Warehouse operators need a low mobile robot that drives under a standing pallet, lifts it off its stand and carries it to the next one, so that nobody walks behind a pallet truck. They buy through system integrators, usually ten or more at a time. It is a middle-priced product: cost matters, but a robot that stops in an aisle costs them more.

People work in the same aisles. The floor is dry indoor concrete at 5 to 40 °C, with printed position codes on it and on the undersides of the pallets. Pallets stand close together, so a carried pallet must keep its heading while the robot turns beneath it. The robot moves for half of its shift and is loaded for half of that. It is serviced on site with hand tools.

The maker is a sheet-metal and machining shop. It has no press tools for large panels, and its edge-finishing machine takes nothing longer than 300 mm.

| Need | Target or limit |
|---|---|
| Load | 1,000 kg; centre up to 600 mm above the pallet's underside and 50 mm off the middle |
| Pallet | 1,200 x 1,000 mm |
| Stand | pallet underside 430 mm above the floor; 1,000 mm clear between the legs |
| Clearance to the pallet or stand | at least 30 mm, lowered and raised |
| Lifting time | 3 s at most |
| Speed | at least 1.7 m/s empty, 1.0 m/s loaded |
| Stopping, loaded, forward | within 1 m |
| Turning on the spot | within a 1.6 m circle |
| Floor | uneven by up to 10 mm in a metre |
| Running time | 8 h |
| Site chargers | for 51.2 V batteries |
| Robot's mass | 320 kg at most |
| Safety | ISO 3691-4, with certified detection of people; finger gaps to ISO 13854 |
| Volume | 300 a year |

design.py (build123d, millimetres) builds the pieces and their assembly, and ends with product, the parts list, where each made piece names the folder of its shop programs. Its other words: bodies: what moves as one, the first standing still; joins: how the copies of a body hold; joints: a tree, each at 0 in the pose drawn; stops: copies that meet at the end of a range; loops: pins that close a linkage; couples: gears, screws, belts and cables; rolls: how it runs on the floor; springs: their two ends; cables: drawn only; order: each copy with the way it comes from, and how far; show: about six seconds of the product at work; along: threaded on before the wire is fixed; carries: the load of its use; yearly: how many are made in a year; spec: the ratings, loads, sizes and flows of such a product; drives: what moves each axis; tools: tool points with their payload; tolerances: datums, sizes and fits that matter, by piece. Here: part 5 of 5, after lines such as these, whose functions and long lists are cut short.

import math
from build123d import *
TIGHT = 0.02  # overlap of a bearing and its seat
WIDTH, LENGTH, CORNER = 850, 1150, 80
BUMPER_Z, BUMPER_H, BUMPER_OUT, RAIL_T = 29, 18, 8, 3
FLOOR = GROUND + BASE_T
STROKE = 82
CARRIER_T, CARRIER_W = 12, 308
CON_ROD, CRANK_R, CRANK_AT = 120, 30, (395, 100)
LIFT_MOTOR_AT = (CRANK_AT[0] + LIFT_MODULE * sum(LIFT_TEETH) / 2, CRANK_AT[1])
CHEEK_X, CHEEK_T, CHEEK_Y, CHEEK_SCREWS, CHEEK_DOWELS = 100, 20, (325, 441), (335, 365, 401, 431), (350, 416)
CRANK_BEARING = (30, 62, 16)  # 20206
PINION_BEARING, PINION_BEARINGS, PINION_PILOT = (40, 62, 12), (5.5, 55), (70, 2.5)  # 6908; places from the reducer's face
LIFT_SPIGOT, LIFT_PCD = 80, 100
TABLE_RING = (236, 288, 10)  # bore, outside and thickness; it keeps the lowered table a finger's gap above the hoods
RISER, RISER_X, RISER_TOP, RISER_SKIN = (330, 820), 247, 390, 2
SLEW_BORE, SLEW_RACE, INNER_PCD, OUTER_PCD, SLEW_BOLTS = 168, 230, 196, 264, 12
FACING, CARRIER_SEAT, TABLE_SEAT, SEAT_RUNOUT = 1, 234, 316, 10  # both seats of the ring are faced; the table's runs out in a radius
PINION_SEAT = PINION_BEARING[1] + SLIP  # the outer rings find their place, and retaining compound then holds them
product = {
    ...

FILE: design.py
    "tolerances": {
        "Crank cheek": {"general": "ISO 2768-mK", "datums": [[CRANK_AT[0], FLOOR, CHEEK_T / 2], [CHEEK_Y[0] + 20, FLOOR + 30, 0]],
                        "features": [{"at": [*CRANK_AT, CRANK_BEARING[2] / 2], "d": CRANK_BEARING[1] - TIGHT, "size": "H7", "position": 0.05, "ra": 1.6}]},
        "Gear cheek": {"general": "ISO 2768-mK", "datums": [[CRANK_AT[0], FLOOR, CHEEK_T / 2], [CHEEK_Y[0] + 20, FLOOR + 30, CHEEK_T]],
                       "features": [{"at": [*CRANK_AT, CHEEK_T - CRANK_BEARING[2] / 2], "d": CRANK_BEARING[1] - TIGHT, "size": "H7", "position": 0.05, "ra": 1.6},
                                    {"at": [*LIFT_MOTOR_AT, CHEEK_T / 2], "d": PINION_SEAT, "size": "H7", "position": 0.05, "ra": 1.6},
                                    {"at": [*LIFT_MOTOR_AT, CHEEK_T - PINION_BEARINGS[0] / 2], "d": LIFT_SPIGOT, "size": "H7", "position": 0.05}]},
        # The seats of the slewing ring lie between two planes 0.1 apart.
        "Carrier plate": {"general": "ISO 2768-mK", "datums": [[INNER_PCD / 2, 0, CARRIER_T - FACING]], "features": [{"at": [0, INNER_PCD / 2, CARRIER_T - FACING], "place": 0.05, "ra": 3.2}]},
        "Table": {"general": "ISO 2768-mK", "datums": [[OUTER_PCD / 2, 0, FACING]], "features": [{"at": [0, OUTER_PCD / 2, FACING], "place": 0.05, "ra": 3.2}]},
        "Table ring": {"general": "ISO 2768-mK", "datums": [[OUTER_PCD / 2, 0, 0]], "features": [{"at": [0, OUTER_PCD / 2, z], "place": 0.05, "ra": 3.2} for z in (0, TABLE_RING[2])]},
        # The dowel holes get their last cut at assembly; the programs ream them to size piece by piece
        "together": [["Base plate", "Crank cheek"], ["Base plate", "Gear cheek"]],
    },
    "show": [{"light": True, "move": {"roll": 500}, "seconds": 1.5}, {"move": {"lift": STROKE}, "seconds": 1.5}, {"move": {"table": 180}, "seconds": 2.4},
             {"move": {"roll": 0}, "seconds": 1.5}, {"move": {"lift": 0}, "seconds": 1.5}],
    "spec": {"grams": 255000, "size": [WIDTH + 2 * BUMPER_OUT, LENGTH + 2 * BUMPER_OUT, RISER_TOP], "volts": 51.2, "run_hours": 8},
}
